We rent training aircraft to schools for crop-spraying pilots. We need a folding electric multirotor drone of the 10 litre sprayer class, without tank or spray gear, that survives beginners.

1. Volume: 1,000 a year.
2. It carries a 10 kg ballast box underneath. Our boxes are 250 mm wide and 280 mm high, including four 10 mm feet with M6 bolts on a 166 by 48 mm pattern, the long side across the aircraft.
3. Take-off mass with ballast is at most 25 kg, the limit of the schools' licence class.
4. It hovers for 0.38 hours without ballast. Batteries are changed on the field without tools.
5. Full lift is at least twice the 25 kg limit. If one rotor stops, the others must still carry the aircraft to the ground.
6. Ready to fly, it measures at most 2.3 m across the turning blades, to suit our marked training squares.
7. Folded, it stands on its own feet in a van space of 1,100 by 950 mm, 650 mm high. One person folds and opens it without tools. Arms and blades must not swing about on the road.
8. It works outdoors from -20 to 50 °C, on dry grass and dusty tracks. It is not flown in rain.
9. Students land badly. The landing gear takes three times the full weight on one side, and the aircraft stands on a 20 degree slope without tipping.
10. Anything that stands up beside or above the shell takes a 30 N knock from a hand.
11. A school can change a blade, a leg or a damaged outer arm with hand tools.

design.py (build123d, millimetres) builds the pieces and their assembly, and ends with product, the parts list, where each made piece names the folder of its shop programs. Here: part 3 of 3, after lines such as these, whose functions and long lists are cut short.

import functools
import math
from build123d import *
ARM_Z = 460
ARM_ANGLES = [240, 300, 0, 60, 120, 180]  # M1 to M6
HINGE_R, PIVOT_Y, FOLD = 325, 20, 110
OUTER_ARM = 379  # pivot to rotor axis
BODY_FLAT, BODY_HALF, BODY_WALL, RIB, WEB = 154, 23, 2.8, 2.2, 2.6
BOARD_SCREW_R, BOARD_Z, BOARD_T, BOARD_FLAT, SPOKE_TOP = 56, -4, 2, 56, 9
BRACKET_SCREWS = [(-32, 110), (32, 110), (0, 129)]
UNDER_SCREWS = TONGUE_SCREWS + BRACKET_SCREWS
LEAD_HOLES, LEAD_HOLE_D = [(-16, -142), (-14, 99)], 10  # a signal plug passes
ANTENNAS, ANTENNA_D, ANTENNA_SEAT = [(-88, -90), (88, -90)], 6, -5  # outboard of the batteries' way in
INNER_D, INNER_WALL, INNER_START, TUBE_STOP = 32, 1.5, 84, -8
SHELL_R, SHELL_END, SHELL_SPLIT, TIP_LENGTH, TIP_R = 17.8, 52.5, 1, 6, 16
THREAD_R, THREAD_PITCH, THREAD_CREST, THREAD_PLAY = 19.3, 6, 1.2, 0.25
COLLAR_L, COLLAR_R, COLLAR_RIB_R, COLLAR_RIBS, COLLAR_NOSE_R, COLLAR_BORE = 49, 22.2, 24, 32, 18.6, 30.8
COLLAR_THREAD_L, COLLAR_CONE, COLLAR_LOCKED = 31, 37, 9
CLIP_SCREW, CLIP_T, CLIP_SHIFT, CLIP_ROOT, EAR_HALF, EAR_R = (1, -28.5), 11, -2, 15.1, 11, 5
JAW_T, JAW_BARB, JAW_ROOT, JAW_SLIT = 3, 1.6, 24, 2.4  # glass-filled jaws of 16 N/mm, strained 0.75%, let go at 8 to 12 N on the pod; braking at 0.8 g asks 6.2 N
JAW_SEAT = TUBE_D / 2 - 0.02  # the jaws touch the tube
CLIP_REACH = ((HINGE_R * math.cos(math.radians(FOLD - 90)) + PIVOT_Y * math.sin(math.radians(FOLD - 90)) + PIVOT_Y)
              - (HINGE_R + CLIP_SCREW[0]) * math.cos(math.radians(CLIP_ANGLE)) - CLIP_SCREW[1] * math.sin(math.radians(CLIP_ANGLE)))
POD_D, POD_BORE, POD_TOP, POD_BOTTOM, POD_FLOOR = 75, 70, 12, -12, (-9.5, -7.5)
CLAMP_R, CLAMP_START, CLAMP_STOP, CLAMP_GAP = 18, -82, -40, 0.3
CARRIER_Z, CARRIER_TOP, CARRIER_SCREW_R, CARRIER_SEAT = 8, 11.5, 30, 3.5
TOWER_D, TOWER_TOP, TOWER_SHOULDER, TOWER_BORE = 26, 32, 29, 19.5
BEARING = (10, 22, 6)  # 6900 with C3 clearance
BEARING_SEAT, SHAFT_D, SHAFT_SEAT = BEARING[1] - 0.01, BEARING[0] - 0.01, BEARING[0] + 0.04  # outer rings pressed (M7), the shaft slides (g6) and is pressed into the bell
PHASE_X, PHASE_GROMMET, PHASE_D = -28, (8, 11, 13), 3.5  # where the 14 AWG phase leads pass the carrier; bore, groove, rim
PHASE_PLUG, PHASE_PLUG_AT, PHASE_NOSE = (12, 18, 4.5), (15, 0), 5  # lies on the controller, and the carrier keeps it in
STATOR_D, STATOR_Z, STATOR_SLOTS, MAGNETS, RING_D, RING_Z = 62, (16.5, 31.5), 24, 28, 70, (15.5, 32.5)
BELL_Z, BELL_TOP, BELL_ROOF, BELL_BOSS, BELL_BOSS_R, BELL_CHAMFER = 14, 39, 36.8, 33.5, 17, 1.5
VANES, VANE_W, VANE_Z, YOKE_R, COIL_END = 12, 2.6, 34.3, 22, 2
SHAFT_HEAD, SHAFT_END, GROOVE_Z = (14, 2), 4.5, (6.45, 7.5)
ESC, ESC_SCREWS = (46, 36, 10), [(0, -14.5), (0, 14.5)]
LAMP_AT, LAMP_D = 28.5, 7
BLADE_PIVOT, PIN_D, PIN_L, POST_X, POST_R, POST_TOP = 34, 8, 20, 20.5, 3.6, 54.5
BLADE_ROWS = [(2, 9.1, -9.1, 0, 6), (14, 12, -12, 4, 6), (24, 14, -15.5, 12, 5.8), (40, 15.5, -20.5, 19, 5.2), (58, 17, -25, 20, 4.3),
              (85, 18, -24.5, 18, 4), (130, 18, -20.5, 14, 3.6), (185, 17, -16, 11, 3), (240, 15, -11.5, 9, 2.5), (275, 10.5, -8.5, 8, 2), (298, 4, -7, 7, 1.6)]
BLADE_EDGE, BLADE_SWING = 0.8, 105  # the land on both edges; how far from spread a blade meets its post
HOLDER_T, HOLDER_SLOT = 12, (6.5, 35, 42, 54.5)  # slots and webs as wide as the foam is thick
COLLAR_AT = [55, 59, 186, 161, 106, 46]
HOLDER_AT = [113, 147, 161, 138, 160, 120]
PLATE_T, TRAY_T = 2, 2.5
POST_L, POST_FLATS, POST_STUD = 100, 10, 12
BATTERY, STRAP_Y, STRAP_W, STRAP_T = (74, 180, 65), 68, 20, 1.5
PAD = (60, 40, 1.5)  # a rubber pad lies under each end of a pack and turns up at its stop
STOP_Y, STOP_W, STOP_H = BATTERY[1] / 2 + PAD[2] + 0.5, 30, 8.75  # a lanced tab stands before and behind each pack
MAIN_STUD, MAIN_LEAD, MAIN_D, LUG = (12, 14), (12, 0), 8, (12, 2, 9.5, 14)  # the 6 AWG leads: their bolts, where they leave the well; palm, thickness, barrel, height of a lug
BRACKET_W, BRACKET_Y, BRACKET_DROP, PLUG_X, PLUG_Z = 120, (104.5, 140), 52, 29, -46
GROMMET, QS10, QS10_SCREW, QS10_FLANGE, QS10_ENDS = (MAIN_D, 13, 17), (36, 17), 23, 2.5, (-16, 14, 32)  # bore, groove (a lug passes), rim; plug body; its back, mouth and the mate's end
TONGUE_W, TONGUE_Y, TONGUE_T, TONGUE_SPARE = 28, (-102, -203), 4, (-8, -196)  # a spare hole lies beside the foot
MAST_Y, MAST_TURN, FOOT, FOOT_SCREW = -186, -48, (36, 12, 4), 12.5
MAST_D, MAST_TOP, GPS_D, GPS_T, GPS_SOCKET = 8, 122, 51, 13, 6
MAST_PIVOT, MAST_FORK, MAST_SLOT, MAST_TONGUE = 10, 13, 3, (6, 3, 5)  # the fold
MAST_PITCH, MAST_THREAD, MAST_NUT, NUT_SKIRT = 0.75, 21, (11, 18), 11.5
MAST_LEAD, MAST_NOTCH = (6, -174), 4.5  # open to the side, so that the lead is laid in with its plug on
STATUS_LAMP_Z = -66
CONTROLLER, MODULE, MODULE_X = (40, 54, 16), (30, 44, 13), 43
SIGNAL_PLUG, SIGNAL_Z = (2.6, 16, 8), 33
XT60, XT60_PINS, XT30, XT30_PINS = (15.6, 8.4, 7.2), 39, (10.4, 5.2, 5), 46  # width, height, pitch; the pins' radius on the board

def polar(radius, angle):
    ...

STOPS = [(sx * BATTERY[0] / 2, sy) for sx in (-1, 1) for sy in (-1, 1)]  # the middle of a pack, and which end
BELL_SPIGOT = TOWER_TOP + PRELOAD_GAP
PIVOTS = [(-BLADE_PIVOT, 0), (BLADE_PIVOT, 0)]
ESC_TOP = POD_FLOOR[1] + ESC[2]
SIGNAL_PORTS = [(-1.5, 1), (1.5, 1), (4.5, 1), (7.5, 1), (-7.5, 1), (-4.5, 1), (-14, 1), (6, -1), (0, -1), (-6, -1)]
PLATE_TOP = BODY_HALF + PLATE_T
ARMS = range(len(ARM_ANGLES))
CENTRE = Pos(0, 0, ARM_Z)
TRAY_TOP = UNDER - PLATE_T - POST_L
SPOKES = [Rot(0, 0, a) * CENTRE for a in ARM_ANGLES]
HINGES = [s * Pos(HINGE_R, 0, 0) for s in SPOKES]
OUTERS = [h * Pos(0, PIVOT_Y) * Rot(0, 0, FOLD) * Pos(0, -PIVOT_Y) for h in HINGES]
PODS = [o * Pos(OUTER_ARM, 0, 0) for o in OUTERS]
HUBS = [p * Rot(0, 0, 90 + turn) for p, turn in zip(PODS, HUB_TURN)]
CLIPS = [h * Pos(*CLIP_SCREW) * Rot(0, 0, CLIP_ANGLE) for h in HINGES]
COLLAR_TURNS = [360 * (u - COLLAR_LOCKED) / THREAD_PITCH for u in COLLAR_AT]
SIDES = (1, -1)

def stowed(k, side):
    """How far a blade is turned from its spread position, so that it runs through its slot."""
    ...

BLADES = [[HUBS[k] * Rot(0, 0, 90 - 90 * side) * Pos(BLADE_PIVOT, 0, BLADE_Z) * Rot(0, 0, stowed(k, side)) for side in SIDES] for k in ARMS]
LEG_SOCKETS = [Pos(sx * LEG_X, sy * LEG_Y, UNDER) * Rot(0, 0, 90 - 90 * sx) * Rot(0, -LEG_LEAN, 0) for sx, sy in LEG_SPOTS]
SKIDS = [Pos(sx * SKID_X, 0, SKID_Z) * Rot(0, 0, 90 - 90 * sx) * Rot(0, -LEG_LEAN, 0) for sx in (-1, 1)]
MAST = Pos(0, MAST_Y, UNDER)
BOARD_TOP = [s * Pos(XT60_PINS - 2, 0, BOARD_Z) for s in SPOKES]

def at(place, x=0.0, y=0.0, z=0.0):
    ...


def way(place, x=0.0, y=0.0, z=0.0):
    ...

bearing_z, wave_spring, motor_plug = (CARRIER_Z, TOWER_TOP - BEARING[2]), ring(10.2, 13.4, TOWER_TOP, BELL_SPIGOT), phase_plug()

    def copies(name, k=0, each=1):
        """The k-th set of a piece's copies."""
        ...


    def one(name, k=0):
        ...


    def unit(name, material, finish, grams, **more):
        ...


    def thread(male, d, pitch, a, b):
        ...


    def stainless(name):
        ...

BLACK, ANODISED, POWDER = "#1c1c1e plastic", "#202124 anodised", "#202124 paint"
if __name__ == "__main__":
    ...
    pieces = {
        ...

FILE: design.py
        "Mast pin": unit("coiled spring pin ISO 8750 2 x 6", "stainless steel", "stainless steel", 0.1),
        "Blade washer": unit("PTFE washer 8.2 x 17 x 0.5", "PTFE", "black plastic", 0.2),
        "Blade friction ring": {"bought": "ORING 8x1.5", "material": "rubber EPDM", "finish": "black rubber"},
        "Cable lug": unit("tinned copper tube lug 16 mm2, M6, 90 degrees", "copper", "zinc steel", 9),
        "Arm socket": unit("XT60PW board socket 60 A", "PA6", "yellow plastic", 4),
        "Arm plug": unit("XT60 cable plug 60 A", "PA6", "yellow plastic", 4),
        "Module socket": unit("XT30PW board socket 15 A", "PA6", "yellow plastic", 1.5),
        "Module plug": unit("XT30 cable plug 15 A", "PA6", "yellow plastic", 1.5),
        "Battery socket": unit("QS10 panel plug, 10 mm contacts, 180 A lasting and 400 A peak", "PA6", "black plastic", 38),
        "Battery plug": unit("QS10 anti-spark cable plug, 10 mm contacts, 180 A lasting and 400 A peak", "PA6", "black plastic", 36),

        "Signal plug": unit("keyed signal plug, 2.54 pitch", "PA6", "black plastic", 0.5),
        "Flight controller": unit("flight controller 5 V 2 W with gyroscopes, accelerometers and barometer", "ABS", "#3a3c40 plastic", 56),
        "Power module": unit("power module 60 V to 5 V 3 A, with voltage sensing", "ABS", "black plastic", 35),
        "Radio receiver": unit("2.4 GHz control and telemetry receiver 5 V 0.7 W", "ABS", "#44464c plastic", 18),
        "Antenna": unit("2.4 GHz whip antenna, push-in", "TPE", "black plastic", 4),
        "Satellite receiver": unit("satellite receiver with compass 5 V 0.5 W", "ABS", BLACK, 35),
        "Status lamp": unit("LED status lamp 5 V 0.5 W", "PC", "clear", 6),
        "Battery": unit("lithium polymer battery 6S 22.2 V 16 Ah 25C, with balance lead and thermistor", "PVC", "#2b2d33 plastic", 1950),
        "Battery pad": unit("self-adhesive non-slip rubber pad 60 x 47 x 1.5", "rubber EPDM", "black rubber", 5),
        "Battery strap": unit("hook-and-loop webbing strap 20 x 500", "fabric", "black plastic", 12),
        "Tray pad": unit("self-adhesive hook-and-loop strip 9 x 52", "fabric", "#3c3c3a plastic", 0.5),
        "Grommet": unit("cable grommet 8 x 13", "rubber EPDM", "black rubber", 0.5),
        "Phase grommet": unit("cable grommet 8 x 11", "rubber EPDM", "black rubber", 0.4),
        "Tray post": unit("hexagon spacer M6 x 100, male-female", "aluminium", ANODISED, 23, threads=[thread(True, 6, 1, (0, 0, 0), (0, 0, POST_STUD)), thread(False, 6, 1, (0, 0, -POST_L), (0, 0, POST_STUD - POST_L))]),
        **{name: {"bought": "INSERT M3x6"} for name in ("Canopy insert", "Plate insert", "Bracket insert")},
        "Leg insert": unit("heat-set insert M4 x 8 for a 5.6 hole", "brass", "brass", 1, threads=[thread(False, 4, 0.7, (0, 0, 0), (0, 0, -8))]),
        "Post insert": unit("heat-set insert M6 x 12.7 for an 8 hole", "brass", "brass", 2.5, threads=[thread(False, 6, 1, (0, 0, 0), (0, 0, -12.7))]),
        "Payload nut": stainless("CLINCH M6"),
        "Board screw": stainless("TAPPING 2.9x9.5"),
        "Canopy screw, nylon patch": stainless("ISO4762 M3x30"),  # liquid thread lock would craze the canopy
        **{f"{name} screw, thread lock": stainless("ISO4762 M3x8") for name in ("Plate", "Bracket", "Root", "Sleeve", "Index", "Controller", "Carrier", "Hub")},
        **{name: stainless("ISO4762 M3x10") for name in ("Socket screw", "Tongue screw, thread lock")},
        **{f"{name}, thread lock": stainless("ISO4762 M4x12") for name in ("Leg bolt", "Strap screw")},
        **{name: stainless("ISO4762 M6x12") for name in ("Tray screw, thread lock", "Lug screw")},
        "Skid screw": stainless("ISO4762 M3x30"),
        "Foot screw": stainless("ISO4762 M3x12"),
        **{name: stainless("ISO4762 M3x16") for name in ("Tee screw", "Clamp screw, thread lock")},
        **{name: stainless("ISO4762 M3x35") for name in ("Leg screw", "Clip screw")},
        "Pivot screw": stainless("ISO4762 M5x45"),
        **{name: stainless("ISO10511 M3") for name in ("Socket nut", "Foot nut", "Leg nut", "Skid nut", "Tee nut", "Clip nut")},
        "Pivot nut": stainless("ISO7040 M5"),
        "Lug nut": stainless("ISO7040 M6"),
    }

    def arm_set(k, **each):
        """The copies on arm k of pieces given as name=count, with _ for a space."""
        return [c for name, n in each.items() for c in copies(name, k, n)]

    def piece(name):
        """A piece's whole name, with how it is locked."""
        return next(whole for whole in pieces if whole.split(",")[0] == name.replace("_", " "))

    def blades(k):
        return copies(("Blade anticlockwise", "Blade clockwise")[k % 2], k // 2, 2)

    def all_of(name, count):
        return copies(name, 0, count)

    def collar_to(k, place):
        return {f"{M[k]} collar.slide": place - COLLAR_AT[k], f"{M[k]} collar.turn": 360 * (place - COLLAR_AT[k]) / THREAD_PITCH}

    def own(moves, arm):
        return {name: value for name, value in moves.items() if name.startswith(arm)}

    M, N = [f"M{k + 1}" for k in ARMS], len(ARMS)
    UP = [0, 0, 1]
    bodies = {"frame": ["Centre body-1"], "mast": ["Mast-1", "Satellite receiver-1"], "mast nut": ["Mast nut-1"]}
    joins = [
        *[[c, "Canopy-1", "glue"] for c in all_of("Canopy block", N)],
        # The inserts are set with heat
        *[[one("Canopy insert", k), one("Canopy block", k), "press"] for k in ARMS],
        *[[c, "Centre body-1", "press"] for c in all_of("Plate insert", 4) + all_of("Bracket insert", len(UNDER_SCREWS)) + all_of("Leg insert", 16) + all_of("Post insert", 4)],
        *[[c, "Battery tray-1", "press"] for c in all_of("Payload nut", 4)],
        *[[c, "Distribution board-1", "solder"] for c in all_of("Arm socket", N) + ["Module socket-1"]],
        *[[one(f"{name} plug", k), one(f"{name} socket", k), "press"] for name, count in (("Arm", N), ("Module", 1), ("Battery", 2)) for k in range(count)],
        *[[c, "Flight controller-1", "press"] for c in all_of("Signal plug", len(SIGNAL_PORTS))],
        # The avionics and the status lamp sit on double-sided foam tape
        *[[c, "Controller plate-1", "glue"] for c in ("Flight controller-1", "Power module-1", "Radio receiver-1")],
        *[[c, seat, "snap"] for name, seat in (("Grommet", "Well cover-1"), ("Antenna", "Centre body-1")) for c in all_of(name, 2)],
        *[[c, "Battery tray-1", "glue"] for c in all_of("Battery pad", len(STOPS))],
        # The straps are drawn tight and closed by hook and loop
        *[[s, b, "tie"] for s in all_of("Battery strap", 2) for b in (*all_of("Battery", 2), "Battery tray-1")],
        ["Status lamp-1", "Plug bracket-1", "glue"], ["Tray pad-1", "Battery tray-1", "glue"], ["Satellite receiver-1", "Mast-1", "glue"], ["Mast pin-1", "Mast foot-1", "press"],
        *[[c, one("Leg", k), "glue"] for k, c in enumerate(all_of("Green wrap", 2) + all_of("Red wrap", 2))],
        *[[one("Skid tee", k), one("Leg", k), "clamp"] for k in range(4)],
        *[[one("Skid cap", k), one("Skid", k // 2), "press"] for k in range(4)],
        *[[one("Red sleeve", k), one("Outer tube", k), "press"] for k in range(2)],  # shrunk on
    ]
    OPEN, AJAR = {f"{m} fold": -FOLD for m in M}, -50  # a folded pod lies in front of the next hinge
    COLLAR_END, HOLDER_OFF = OUTER_ARM + CLAMP_START - COLLAR_L, OUTER_ARM - BLADE_ROWS[-1][0] - HOLDER_T - 2
    NUT_LIFT = MAST_PIVOT + MAST_TONGUE[2] + 1 - FOOT[2]  # frees the fork
    NUT_OFF, NUT_END = 360 * NUT_LIFT / MAST_PITCH, 360 * (NUT_LIFT - 1 + MAST_THREAD - MAST_NUT[1]) / MAST_PITCH  # at the end it meets the thread's run-out
    joints = [
        # The nut locks the mast upright; with the nut raised, the spring pin, tight in the tongue, keeps it where it is put
        {"name": "mast fold", "type": "hinge", "on": "frame", "moves": "mast", "at": at(MAST, z=MAST_PIVOT), "axis": [1, 0, 0], "range": [0, 90], "after": {"mast nut": NUT_OFF, "M1 fold": AJAR}, "holds_by": ["Mast pin-1", "Mast-1"]},
        {"name": "mast nut", "type": "screw", "on": "mast", "moves": "mast nut", "at": at(MAST), "axis": UP, "pitch": MAST_PITCH, "range": [0, NUT_END]},
    ]
    stops = [{"joint": "mast fold", "at": end, "between": ["Mast-1", "Mast foot-1"]} for end in (0, 90)]
    drives, limbs, followers, spread, back_off, make_way = [], [], [], {}, {}, {}
    for k, m in enumerate(M):
        tube, pod_name, clip_name = one("Outer tube", k), one("Pod base", k), one("Stowage clip", (k + 1) % N)
        bodies[f"{m} arm"] = arm_set(k, Outer_tube=1, Hinge_saddle=1, Saddle_rivet=2, Red_sleeve=k < 2, Pod_base=1, Clamp_cap=1, Clamp_screw=4, Index_screw=1, Speed_controller=1, Controller_screw=2, Phase_plug=1, Pod_lamp=1,
                                     Stator_carrier=1, Carrier_screw=4, Phase_grommet=1, Motor_stator=1, Bearing_outer_ring=2)
        bodies[f"{m} rotor"] = arm_set(k, Motor_bell=1, Motor_rotor=1, Motor_shaft=1, Bearing_inner_ring=2, Shaft_wave_washer=1, Shaft_shim=1, Shaft_clip=1, Propeller_hub=1, Hub_screw=4, Blade_pin=2, Blade_friction_ring=2, Blade_washer=4, Hub_strap=1, Strap_screw=2)
        bodies[f"{m} collar"], bodies[f"{m} holder"] = [one("Lock collar", k)], [one("Blade holder", k)]
        joins += [
            [one("Hinge saddle", k), tube, "glue"], [pod_name, tube, "clamp"], [one("Clamp cap", k), tube, "clamp"], [one("Phase plug", k), one("Speed controller", k), "press"], [one("Pod lamp", k), pod_name, "glue"],
            *[[c, tube, "stake"] for c in copies("Saddle rivet", k, 2)],
            [one("Phase grommet", k), one("Stator carrier", k), "snap"], [one("Motor stator", k), one("Stator carrier", k), "glue"], [one("Motor rotor", k), one("Motor bell", k), "glue"], [one("Motor shaft", k), one("Motor bell", k), "press"],
            # The blade pins are m6 in reamed holes, and shut in between bell and strap
            *[[c, one(seat, k), "press"] for name, seat in (("Pivot bush", "Inner hinge"), ("Bearing outer ring", "Stator carrier"), ("Blade pin", "Propeller hub")) for c in copies(name, k, 2)],
        ]
        along, laid = way(OUTERS[k], 1), ARM_Z - HOLDER_T / 2
        back_off.update(collar_to(k, SHELL_END + 2) if COLLAR_AT[k] < SHELL_END + 2 else {})
        make_way.update(collar_to(k, HOLDER_OFF - COLLAR_L - 1) if COLLAR_AT[k] < HOLDER_AT[k] else {})
        joints += [
            {"name": f"{m} fold", "type": "hinge", "on": "frame", "moves": f"{m} arm", "at": at(HINGES[k], y=PIVOT_Y), "axis": UP, "range": [-FOLD, 0], "after": {f"{M[k - 1]} fold": AJAR, **own(back_off, m)}, "holds_by": [clip_name, tube]},
            # The collar slides and turns without end on the tube; over the hinge it can only be screwed, 6 mm a turn, and then holds the arm straight
            {"name": f"{m} collar", "type": "turn-slide", "on": f"{m} arm", "moves": f"{m} collar", "at": at(OUTERS[k]), "axis": along, "after": OPEN,
             "range": {"slide": [COLLAR_LOCKED - COLLAR_AT[k], COLLAR_END - COLLAR_AT[k]], "turn": [-COLLAR_TURNS[k], 720]}},
            # The holder has no pivot: a hand draws it off the blade tips, lifts it off the tube and lays it on the floor
            {"name": f"{m} holder", "type": "turn-slide", "on": "frame", "moves": f"{m} holder", "at": at(OUTERS[k], HOLDER_AT[k] + HOLDER_T / 2 - laid), "axis": along, "about": way(OUTERS[k], y=-1), "loose": True,
             "range": {"slide": [HOLDER_OFF - HOLDER_AT[k], 0], "turn": [0, 270]}, "after": {**own(make_way, m), f"{m} holder.slide": HOLDER_OFF - HOLDER_AT[k]}},
            {"name": f"{m} rotor", "type": "hinge", "on": f"{m} arm", "moves": f"{m} rotor", "at": at(PODS[k]), "axis": UP, "after": OPEN},
        ]
        stops += [{"joint": f"{m} fold", "at": -FOLD, "between": [tube, one("Inner hinge", k)]}, {"joint": f"{m} fold", "at": 0, "between": [tube, clip_name]},
                  {"joint": f"{m} collar.slide", "at": COLLAR_END - COLLAR_AT[k], "between": [one("Lock collar", k), one("Clamp cap", k)]}]
        drives.append({"joint": f"{m} rotor", "by": [one("Motor stator", k), one("Motor rotor", k)], "rated": 1.8, "peak": 3.2, "speed": 36000})
        for side, letter, copy, place, pad in zip(SIDES, "ab", blades(k), BLADES[k], copies("Blade washer", k, 4)):
            name = f"{m} blade {letter}"
            bodies[name], spread[name] = [copy], round(-stowed(k, side), 1)
            joints.append({"name": name, "type": "hinge", "on": f"{m} rotor", "moves": name, "at": at(place), "axis": UP, "range": sorted([0, spread[name] - side * BLADE_SWING]), "after": OPEN, "holds_by": [pad, copy]})
        for s, jaw in ((1, "upper"), (-1, "lower")):
            root, inside, slit = CLIP_REACH - JAW_ROOT, JAW_SEAT, JAW_SEAT - JAW_SLIT + 0.15
            limbs.append({"name": f"{m} {jaw} jaw", "of": clip_name, "box": [[root, -CLIP_T, min(s * slit, s * 22)], [CLIP_REACH + 16, CLIP_T, max(s * slit, s * 22)]],
                          "at": at(CLIPS[(k + 1) % N], root, 0, s * (inside + JAW_T / 2)), "axis": way(CLIPS[(k + 1) % N], y=-s), "range": [0, 3.2]})
            followers.append({"joint": f"{m} {jaw} jaw", "between": [f"{m} {jaw} jaw", tube], "toward": -1})

    # Supply rails and what they feed:
    #   44.4 V, 70 to 90 A in loaded hover, 280 A with all six rotors at full power (6 x 1.7 kW at 83%): two 6S packs of 25C (400 A) in series, each on its QS10 (180 A lasting,
    #   400 A peak); 6 AWG silicone leads with M6 lugs to the distribution board. The plugs are the isolator. There is no main fuse, which would stop all six rotors at once.
    #   44.4 V, 47 A peak for each arm: XT60 and two 12 AWG leads to the 80 A speed controller, which limits the phases to 60 A; then a keyed plug and three 14 AWG leads
    #   to the stator, long enough to plug in with the motor held off its pod. No brake, no encoder.
    #   44.4 V, 0.4 A, on a 2 A fuse: XT30 to the power module.
    #   5 V, 3 A from the power module: flight controller, and through it radio, satellite receiver with compass, and status lamp.
    #   The packs have no cut-out, which would drop the aircraft: the flight controller warns at 43.2 V and lands at 42 V.
    #   5 V from each speed controller: its pod lamp.
    #   The three leads of an arm share a braided sleeve, with about 40 mm of slack when the arm is straight
    #   A signal lead runs from the flight controller to each speed controller, which stops its motor when the radio disarms it or the signal is lost.
    RED, DARK = "#b81c1c rubber", "black rubber"

    def spot(body, place, point, heading):
        return [body, at(place, *point), way(place, *Vector(heading).normalized())]

    def run(*points, body="frame", place=CENTRE):
        """A stretch of cable on one body: (point, heading) pairs."""
        return [spot(body, place, *p) for p in points]

    def cable(d, finish, *stretches):
        return {"d": d, "finish": finish, "through": sum(stretches, [])}

    X, Y, Z = (1, 0, 0), (0, 1, 0), (0, 0, 1)
    BACK, FORE, FALL = (-1, 0, 0), (0, -1, 0), (0, 0, -1)

    def down_arm(k, height, across, end):
        """Through the inner tube, round the pivot, and through the outer tube to the speed controller."""
        bend = HINGES[k] * Pos(0, PIVOT_Y) * Rot(0, 0, FOLD / 2) * Pos(0, -PIVOT_Y)
        return (run(((INNER_START + 50 - HINGE_R, 0, height), X), ((-40, 0, height), X), ((0, 0, height), X), place=HINGES[k]) + run(((0, 0, height), X), place=bend)
                + run(((0, 0, height), X), ((40, 0, height), X), ((OUTER_ARM - 150, 0, height), X), body=f"{M[k]} arm", place=OUTERS[k])
                + run(((CLAMP_STOP - 10, across, end), X), ((-ESC[0] / 2, across, end), X), body=f"{M[k]} arm", place=PODS[k]))

    PORT_Y, MODULE_Z = CONTROLLER[1] / 2 - 6 + SIGNAL_PLUG[1], PLATE_TOP + MODULE[2] / 2
    cables = []
    for k, m in enumerate(M):
        for s in (1, -1):
            cables.append(cable(4, DARK, run(((28, s * XT60[2] / 2, XT60[1] / 2), X), place=BOARD_TOP[k]), down_arm(k, s * 2.3 - 2, s * XT60[2] / 2, -3.5)))
        x, turn = SIGNAL_PORTS[k][0], ARM_ANGLES[k]
        loop = [((x, PORT_Y, SIGNAL_Z), Y), ((x, 56, SIGNAL_Z), Y), ((x, 65, SIGNAL_Z - 9), FALL), ((x, 56, SIGNAL_Z - 18), FORE)]
        side = math.copysign(1, x)
        if turn in (60, 120):
            loop += [((x + side * 11, 45, SIGNAL_Z - 19), (side, 0, 0))]
        elif turn in (0, 180):
            loop += [((x + side * 4, 30, SIGNAL_Z - 18), (side * 0.4, -1, 0))]
        else:
            loop += [((x, 0, SIGNAL_Z - 18), FORE)]
        cables.append(cable(2.4, DARK, run(*loop), run(((62, 0, 12), (1, 0, -0.2)), ((INNER_START, 0, 8), (1, 0, -0.1)), place=SPOKES[k]), down_arm(k, 5, 0, 0.5)))
        on_pod = {"body": f"{m} arm", "place": PODS[k]}
        for side, angle in ((-1, 0), (0, 240), (1, 120)):
            (x, y), r, z = polar(PHASE_D * 0.6, angle), PHASE_PLUG_AT[0] + 2.5 + side * (PHASE_D + 0.2), ESC_TOP + PHASE_D / 2 + 0.2
            round_shaft = [((*polar(r, a), z), (*polar(1, a + 90), 0)) for a in (70, 125)]
            cables.append(cable(PHASE_D, DARK, run(((r - 2.5, PHASE_PLUG[1] / 2, z), (-0.3, 1, 0)), *round_shaft, ((PHASE_X + x, y, CARRIER_Z), Z), ((PHASE_X + x, y, STATOR_Z[0] - COIL_END), Z), **on_pod)))
        cables.append(cable(1.4, DARK, run(((ESC[0] / 2, 0, 0), X), ((LAMP_AT, 0, POD_FLOOR[1] + 2), FALL), **on_pod)))
    pole, inside, outside = QS10[0] / 4, BRACKET_Y[1] + QS10_ENDS[0], BRACKET_Y[1] + QS10_ENDS[2]
    link = PLUG_X - pole
    cables.append(cable(MAIN_D, DARK, run(((-link, inside, PLUG_Z), FORE), ((0, inside - link, PLUG_Z), X), ((link, inside, PLUG_Z), Y))))
    for s, colour in ((-1, RED), (1, DARK)):
        x, y = s * MAIN_LEAD[0], MAIN_LEAD[1]
        cables.append(cable(MAIN_D, colour, run(((x, y, BOARD_Z - BOARD_T - LUG[3]), FALL), ((x, y, -BODY_HALF - 1), FALL), ((x, y + 24, PLUG_Z), Y), ((s * (PLUG_X + pole), inside - 25, PLUG_Z), Y), ((s * (PLUG_X + pole), inside, PLUG_Z), Y))))
        for p, lead in ((-1, RED), (1, DARK)):
            x, z = s * PLUG_X + p * pole, PLUG_Z - 50
            cables.append(cable(MAIN_D, lead, run(((x, BATTERY[1] / 2, z), Y), ((x, outside, z), Y), ((x, outside + 25, z + 25), Z), ((x, outside, PLUG_Z), FORE))))
        x = -s * XT30[2] / 2
        cables.append(cable(2, colour, run(((x, XT30_PINS + 19, BOARD_Z + XT30[1] / 2), Y), ((x + 10, 74, 8), (1, 0, 1.2)), ((x + 27, 66, MODULE_Z - 2), (1, -1, 0.4)), ((MODULE_X + x, 35, MODULE_Z), FORE), ((MODULE_X + x, MODULE[1] / 2, MODULE_Z), FORE))))
        x = SIGNAL_PORTS[8 - s][0]
        cables.append(cable(2.4, DARK, run(((s * (MODULE_X - 8), -MODULE[1] / 2, MODULE_Z), FORE), ((s * (MODULE_X - 8), -PORT_Y, MODULE_Z), FORE), (((s * (MODULE_X - 8) + x) / 2, -PORT_Y - 14, SIGNAL_Z), (-s, 0, 0)), ((x, -PORT_Y, SIGNAL_Z), Y))))
        x, y = ANTENNAS[s > 0]
        cables.append(cable(1.2, "grey rubber", run(((-MODULE_X - 4 + 3 * s, -MODULE[1] / 2, MODULE_Z - 3), FORE), ((-MODULE_X - 4 + 3 * s, -50 + 4 * s, MODULE_Z - 3), FORE), ((x / 2 - 24, -70, MODULE_Z - 3), (s, -0.3, 0)),
                                                    ((x - 8 * s, y, BODY_HALF + 4), (s, -0.3, 0)), ((x, y, BODY_HALF - 4), FALL), ((x, y, WEB / 2 + 3), FALL))))
    (x, y), (lamp_x, lamp_y) = LEAD_HOLES
    cables.append(cable(2.4, DARK, run(((lamp_x, PORT_Y, SIGNAL_Z), Y), ((lamp_x, lamp_y - 10, SIGNAL_Z), Y), ((lamp_x, lamp_y, SIGNAL_Z - 10), FALL), ((lamp_x, lamp_y, STATUS_LAMP_Z + 14), FALL),
                                       ((lamp_x + 2, lamp_y + 14, STATUS_LAMP_Z), (0.3, 1, 0)), ((0, BRACKET_Y[1] - 8, STATUS_LAMP_Z), Y), ((0, BRACKET_Y[1], STATUS_LAMP_Z), Y))))
    (mast_x, mast_y), under = MAST_LEAD, -BODY_HALF - TONGUE_T
    cables.append(cable(2.4, "#9a5a30 rubber", run(((0, -PORT_Y, SIGNAL_Z), FORE), ((x, y + 10, SIGNAL_Z), FORE), ((x, y, SIGNAL_Z - 10), FALL), ((x, y, under - 4), FALL), ((x, y - 12, under - 16), FORE),
                                                   ((x + 14, TONGUE_Y[1] - 8, under - 19), (0.4, -1, 0)), ((mast_x + 6, TONGUE_Y[1] - 20, under - 16), (1, 0, 0.3)), ((mast_x + 10, TONGUE_Y[1] - 4, under - 12), Y),
                                                   ((mast_x + 1, mast_y - 10, under - 11), (-0.2, 1, 0)), ((mast_x, mast_y, under - 2), Z), ((mast_x, mast_y, under + 10), Z)),
                        run(((2, 7, 50), Z), ((2, 7, MAST_TOP - GPS_SOCKET), Z), body="mast", place=MAST)))

    def put(names, heading, travel, place=CENTRE):
        return {"put": [names] if isinstance(names, str) else names, "from": way(place, *heading), "travel": travel}

    def led(name, place, *moves):
        return {"put": [name], "path": [way(place, *move) for move in moves]}

    def group(name, first, *steps):
        return {"group": name, "steps": [{"put": [first]}, *steps]}

    order = [
        {"put": ["Centre body-1"]}, put(all_of("Plate insert", 4), Z, 10), put(all_of("Bracket insert", len(UNDER_SCREWS)) + all_of("Leg insert", 16) + all_of("Post insert", 4), FALL, 15),
        group("board", "Distribution board-1", put(all_of("Arm socket", N) + ["Module socket-1"], Z, 10)), put("@board", FALL, 35), put(all_of("Board screw", 4), FALL, 30),
        # The main harness is made on the bench; its lugs pass the cover's holes before the grommets are snapped in
        put(all_of("Lug screw", 2), Z, 40), put(all_of("Cable lug", 2), FALL, 25), put(all_of("Lug nut", 2), FALL, 25),
        group("cover", "Well cover-1", put(all_of("Grommet", 2), FALL, 6)), put("@cover", FALL, 10), put(all_of("Tray post", 4), FALL, 15),
        put(all_of("Leg socket", 4), FALL, 10), put(all_of("Leg bolt", 16), FALL, 15),
    ]
    for k, place in enumerate(LEG_SOCKETS):
        order += [put(one("Leg", k), FALL, 40, place), put(one("Leg screw", k), Y, 40, place), put(one("Leg nut", k), FORE, 8, place)]
    order.append({"put": all_of("Green wrap", 2) + all_of("Red wrap", 2), "in_place": "wound"})
    for k, place in enumerate(SKIDS):
        tees, name = copies("Skid tee", k, 2), f"skid {k + 1}"
        order += [group(name, one("Skid", k), put(tees[0], FORE, 220), put(tees[1], Y, 220), put(copies("Skid screw", k, 2), X, 35, place), put(copies("Skid nut", k, 2), BACK, 8, place),
                        *[put(c, heading, 45, place) for c, heading in zip(copies("Skid cap", k, 2), (FORE, Y))]),
                  put(f"@{name}", FALL, 35, place), put(copies("Tee screw", k, 2), FORE, 20, place), put(copies("Tee nut", k, 2), Y, 10, place)]
    for k, m in enumerate(M):
        place, bushes = HINGES[k], copies("Pivot bush", k, 2)
        order += [put(one("Inner tube", k), X, 130, place), group(f"{m} hinge", one("Inner hinge", k), put(bushes[0], Z, 10), put(bushes[1], FALL, 10)), put(f"@{m} hinge", X, 55, place),
                  *[put(copies("Sleeve screw", 4 * k + i, 2), heading, 12, place) for i, heading in enumerate((Z, FALL, FORE, Y))], put(one("Stowage clip", k), X, 15, CLIPS[k])]
    order += [*[put([c for k in ARMS for c in copies("Root screw", 2 * k + i, 2)], heading, 12) for i, heading in enumerate((Z, FALL))], put(all_of("Clip screw", N), Z, 40), put(all_of("Clip nut", N), FALL, 10)]
    for k, m in reversed(list(enumerate(M))):
        place, rings = OUTERS[k], list(zip(copies("Bearing outer ring", k, 2), copies("Bearing inner ring", k, 2)))
        order += [
            group(f"{m} bell", one("Motor bell", k), put(one("Motor rotor", k), FALL, 25), put(one("Motor shaft", k), Z, 40)),
            group(f"{m} motor", one("Stator carrier", k), put(one("Phase grommet", k), FALL, 8), put(list(rings[0]), FALL, 10), put(list(rings[1]), Z, 10), put(one("Motor stator", k), Z, 22), put(one("Shaft wave washer", k), Z, 5),
                  put(f"@{m} bell", Z, 35), put(one("Shaft shim", k), FALL, 6), put(one("Shaft clip", k), BACK, 15, HUBS[k])),
            group(f"{m} arm", one("Outer tube", k), put(one("Hinge saddle", k), Y, 20, place), put(copies("Saddle rivet", k, 2), Y, 12, place), put(one("Lock collar", k), X, 300, place), *[put(one("Red sleeve", k), X, 240, place)] * (k < 2),
                  put(one("Pod base", k), X, 45, place), put(one("Index screw", k), FALL, 12), put(one("Clamp cap", k), Z, 20), put(arm_set(k, Clamp_screw=4), Z, 20), put(arm_set(k, Speed_controller=1, Pod_lamp=1), Z, 25),
                  put(arm_set(k, Controller_screw=2), FALL, 12), put(one("Phase plug", k), Z, 20), put(f"@{m} motor", Z, 12), put(arm_set(k, Carrier_screw=4), FALL, 25)),
            led(f"@{m} arm", place, (0, -33, 0), (0, 0, 90)), put(one("Pivot screw", k), Z, 50), put(one("Pivot nut", k), FALL, 10), led(one("Arm plug", k), SPOKES[k], (9, 0, 0), (0, 0, 35)),
        ]
    order += [
        led("Module plug-1", CENTRE, (0, 7, 0), (0, 0, 35)), put(all_of("Antenna", 2), Z, 100), put("Controller plate-1", Z, 10), put(all_of("Plate screw", 4), Z, 12), put(["Flight controller-1", "Power module-1", "Radio receiver-1"], Z, 20),
        group("bracket", "Plug bracket-1", put(all_of("Battery socket", 2), FORE, 60), put("Status lamp-1", Y, 10), put(all_of("Socket screw", 4), Y, 12), put(all_of("Socket nut", 4), FORE, 20)),
        put("@bracket", FALL, 10), put(all_of("Bracket screw", len(BRACKET_SCREWS)), FALL, 12),
        # The nut goes on from the tongue's end before the mast meets the foot, waits high on the thread while the pin goes in, and is run down last
        group("mast", "Mast foot-1", put("Mast-1", Z, 10), put("Mast pin-1", X, 10), put("Mast nut-1", Z, 125)),
        put("Mast tongue-1", FALL, 10), put(all_of("Tongue screw", 2), FALL, 12), put("@mast", Z, 10), put(all_of("Foot screw", 2), Z, 14), put(all_of("Foot nut", 2), FALL, 10), put("Satellite receiver-1", Z, 10),
        *[led(c, CENTRE, (0, end * 7, 0), (0, 0, 15)) for c, (_, end) in zip(all_of("Signal plug", len(SIGNAL_PORTS)), SIGNAL_PORTS)],
        *[step for k in ARMS for step in (group(f"block {k + 1}", one("Canopy block", k), put(one("Canopy insert", k), FALL, 8)), put(f"@block {k + 1}", Z, 10))],
        put(all_of("Canopy screw", N), FALL, 60), led("Canopy-1", CENTRE, (0, 0, 55), (0, 8, 0), (0, 0, 90)),
        group("tray", "Battery tray-1", put(all_of("Payload nut", 4) + all_of("Battery pad", len(STOPS)) + ["Tray pad-1"], Z, 12)), put("@tray", FALL, 10), put(all_of("Tray screw", 4), FALL, 15),
        *[led(c, CENTRE, (0, 0, STOP_H - PAD[2] + 0.5), (0, -240, 0)) for c in all_of("Battery", 2)], {"put": all_of("Battery strap", 2), "in_place": "threaded"},
        put(all_of("Battery plug", 2), Y, 15), put(all_of("Propeller hub", N), Z, 10), put(all_of("Hub screw", 4 * N), Z, 16), put(all_of("Blade pin", 2 * N), Z, 12), put(all_of("Blade friction ring", 2 * N), Z, 20),
        put([c for k in ARMS for c in copies("Blade washer", 2 * k, 2)], Z, 20), put([c for k in ARMS for c in blades(k)], Z, 20), put([c for k in ARMS for c in copies("Blade washer", 2 * k + 1, 2)], Z, 8),
        put(all_of("Hub strap", N), Z, 8), put(all_of("Strap screw", 2 * N), Z, 15),
        *[led(one("Blade holder", k), OUTERS[k], (HOLDER_OFF - HOLDER_AT[k], 0, 0), (0, 0, 70)) for k in ARMS],
    ]
    PAYLOAD, THRUST = 10, 108  # kg under the tray; N from one rotor at full power, with its arm straight
    product = {
        "name": "Folding six-rotor agricultural training drone (hexacopter)", "yearly": 1000, "pieces": pieces, "bodies": bodies, "joins": joins, "joints": joints, "stops": stops,
        "limbs": limbs, "followers": followers, "drives": drives, "cables": cables, "order": order, "balances": True,
        "tools": [{"on": "Battery tray-1", "at": [0, 0, TRAY_TOP - TRAY_T], "payload_kg": PAYLOAD}], "carries": [{"on": ["Battery tray-1"], "newtons": round(9.81 * PAYLOAD)}],
        "tolerances": {
            "Stator carrier": {"general": "ISO 2768-mK", "datums": [[CARRIER_SCREW_R, 0, CARRIER_Z], [POD_BORE / 2 - 0.05, 0, CARRIER_Z + 2]],
                               "features": [*({"at": [BEARING_SEAT / 2, 0, z + BEARING[2] / 2], "size": "JS7", "position": 0.03, "ra": 0.8} for z in bearing_z),
                                            *({"at": [TOWER_BORE / 2 + 0.6, 0, z], "place": 0.05} for z in (CARRIER_Z + BEARING[2], TOWER_TOP - BEARING[2])),
                                            {"at": [TOWER_D / 2 - 0.02, 0, sum(STATOR_Z) / 2], "size": "h7", "position": 0.04}, {"at": [POD_BORE / 2 - 0.05, 0, CARRIER_Z + 2], "size": "h8"}]},
            "Motor shaft": {"general": "ISO 2768-mK", "datums": [[SHAFT_HEAD[0] / 2 - 1, 0, BELL_TOP], [SHAFT_D / 2, 0, STATOR_Z[0]]],
                            "features": [{"at": [SHAFT_D / 2, 0, STATOR_Z[0]], "size": "js6", "ra": 0.8}, {"at": [SHAFT_SEAT / 2, 0, BELL_TOP - 3], "size": "js6"},
                                         {"at": [SHAFT_HEAD[0] / 2 - 0.02, 0, BELL_TOP + 0.8], "size": "h7"}, *({"at": [4.5, 0, z], "place": 0.05} for z in GROOVE_Z)]},
            "Motor bell": {"general": "ISO 2768-mK", "datums": [[POD_D / 2 - 10, 0, BELL_TOP], [BEARING[0] / 2, 0, BELL_TOP - 3]],
                           "features": [{"at": [BEARING[0] / 2, 0, BELL_TOP - 3], "size": "H7"}, {"at": [RING_D / 2, 0, sum(RING_Z) / 2], "size": "H8", "position": 0.04}, {"at": [6, 0, BELL_SPIGOT], "place": 0.05}]},
            "Pod base": {"general": "ISO 2768-mK", "datums": [[*polar(CARRIER_SCREW_R - 4, 45), CARRIER_Z], [0, POD_BORE / 2, POD_TOP - 2]], "features": [{"at": [0, POD_BORE / 2, POD_TOP - 2], "size": "H9"}]},
            "Propeller hub": {"general": "ISO 2768-mK", "datums": [[POST_X + 5, 0, BELL_TOP], [SHAFT_HEAD[0] / 2, 0, BELL_TOP + 1.5]],
                              "features": [{"at": [SHAFT_HEAD[0] / 2, 0, BELL_TOP + 1.5], "size": "H7"}, *({"at": [x + PIN_D / 2, 0, BELL_TOP + 2], "size": "H7", "position": 0.05} for x, _ in PIVOTS)]},
        },
        # The mass is that of the pieces and about 0.4 kg of cable, with batteries and without payload; power and time are those of hovering so.
        "spec": {"grams": 14500, "volts": 44.4, "watts": 1800, "run_hours": 0.35, "celsius": [-20, 50], "use": "outdoor",
                 "loads": [{"on": one("Inner hinge", 2), "newtons": THRUST, "way": UP, "at": at(HINGES[2], OUTER_ARM)},
                           {"on": one("Outer tube", 2), "newtons": 70, "way": UP, "at": at(OUTERS[2], 120)}]},
        "show": [
            {"move": make_way, "seconds": 0.4},
            {"move": {f"{m} holder.slide": HOLDER_OFF - u for m, u in zip(M, HOLDER_AT)}, "seconds": 0.4},
            {"move": {f"{m} holder.turn": 270 for m in M}, "seconds": 0.8},
            {"move": {name: value for k in ARMS for name, value in collar_to(k, max(COLLAR_AT[k], SHELL_END + 2)).items()}, "seconds": 0.4},
            {"move": {name: AJAR for name in OPEN}, "seconds": 0.7},
            {"move": OPEN, "seconds": 0.7},
            {"move": {name: value for k in ARMS for name, value in collar_to(k, COLLAR_LOCKED).items()}, "seconds": 0.8},
            {"move": spread, "seconds": 0.8},
            {"move": {f"{m} rotor": 1440 * (-1) ** k for k, m in enumerate(M)}, "seconds": 2.5, "steady": True},
        ],
    }
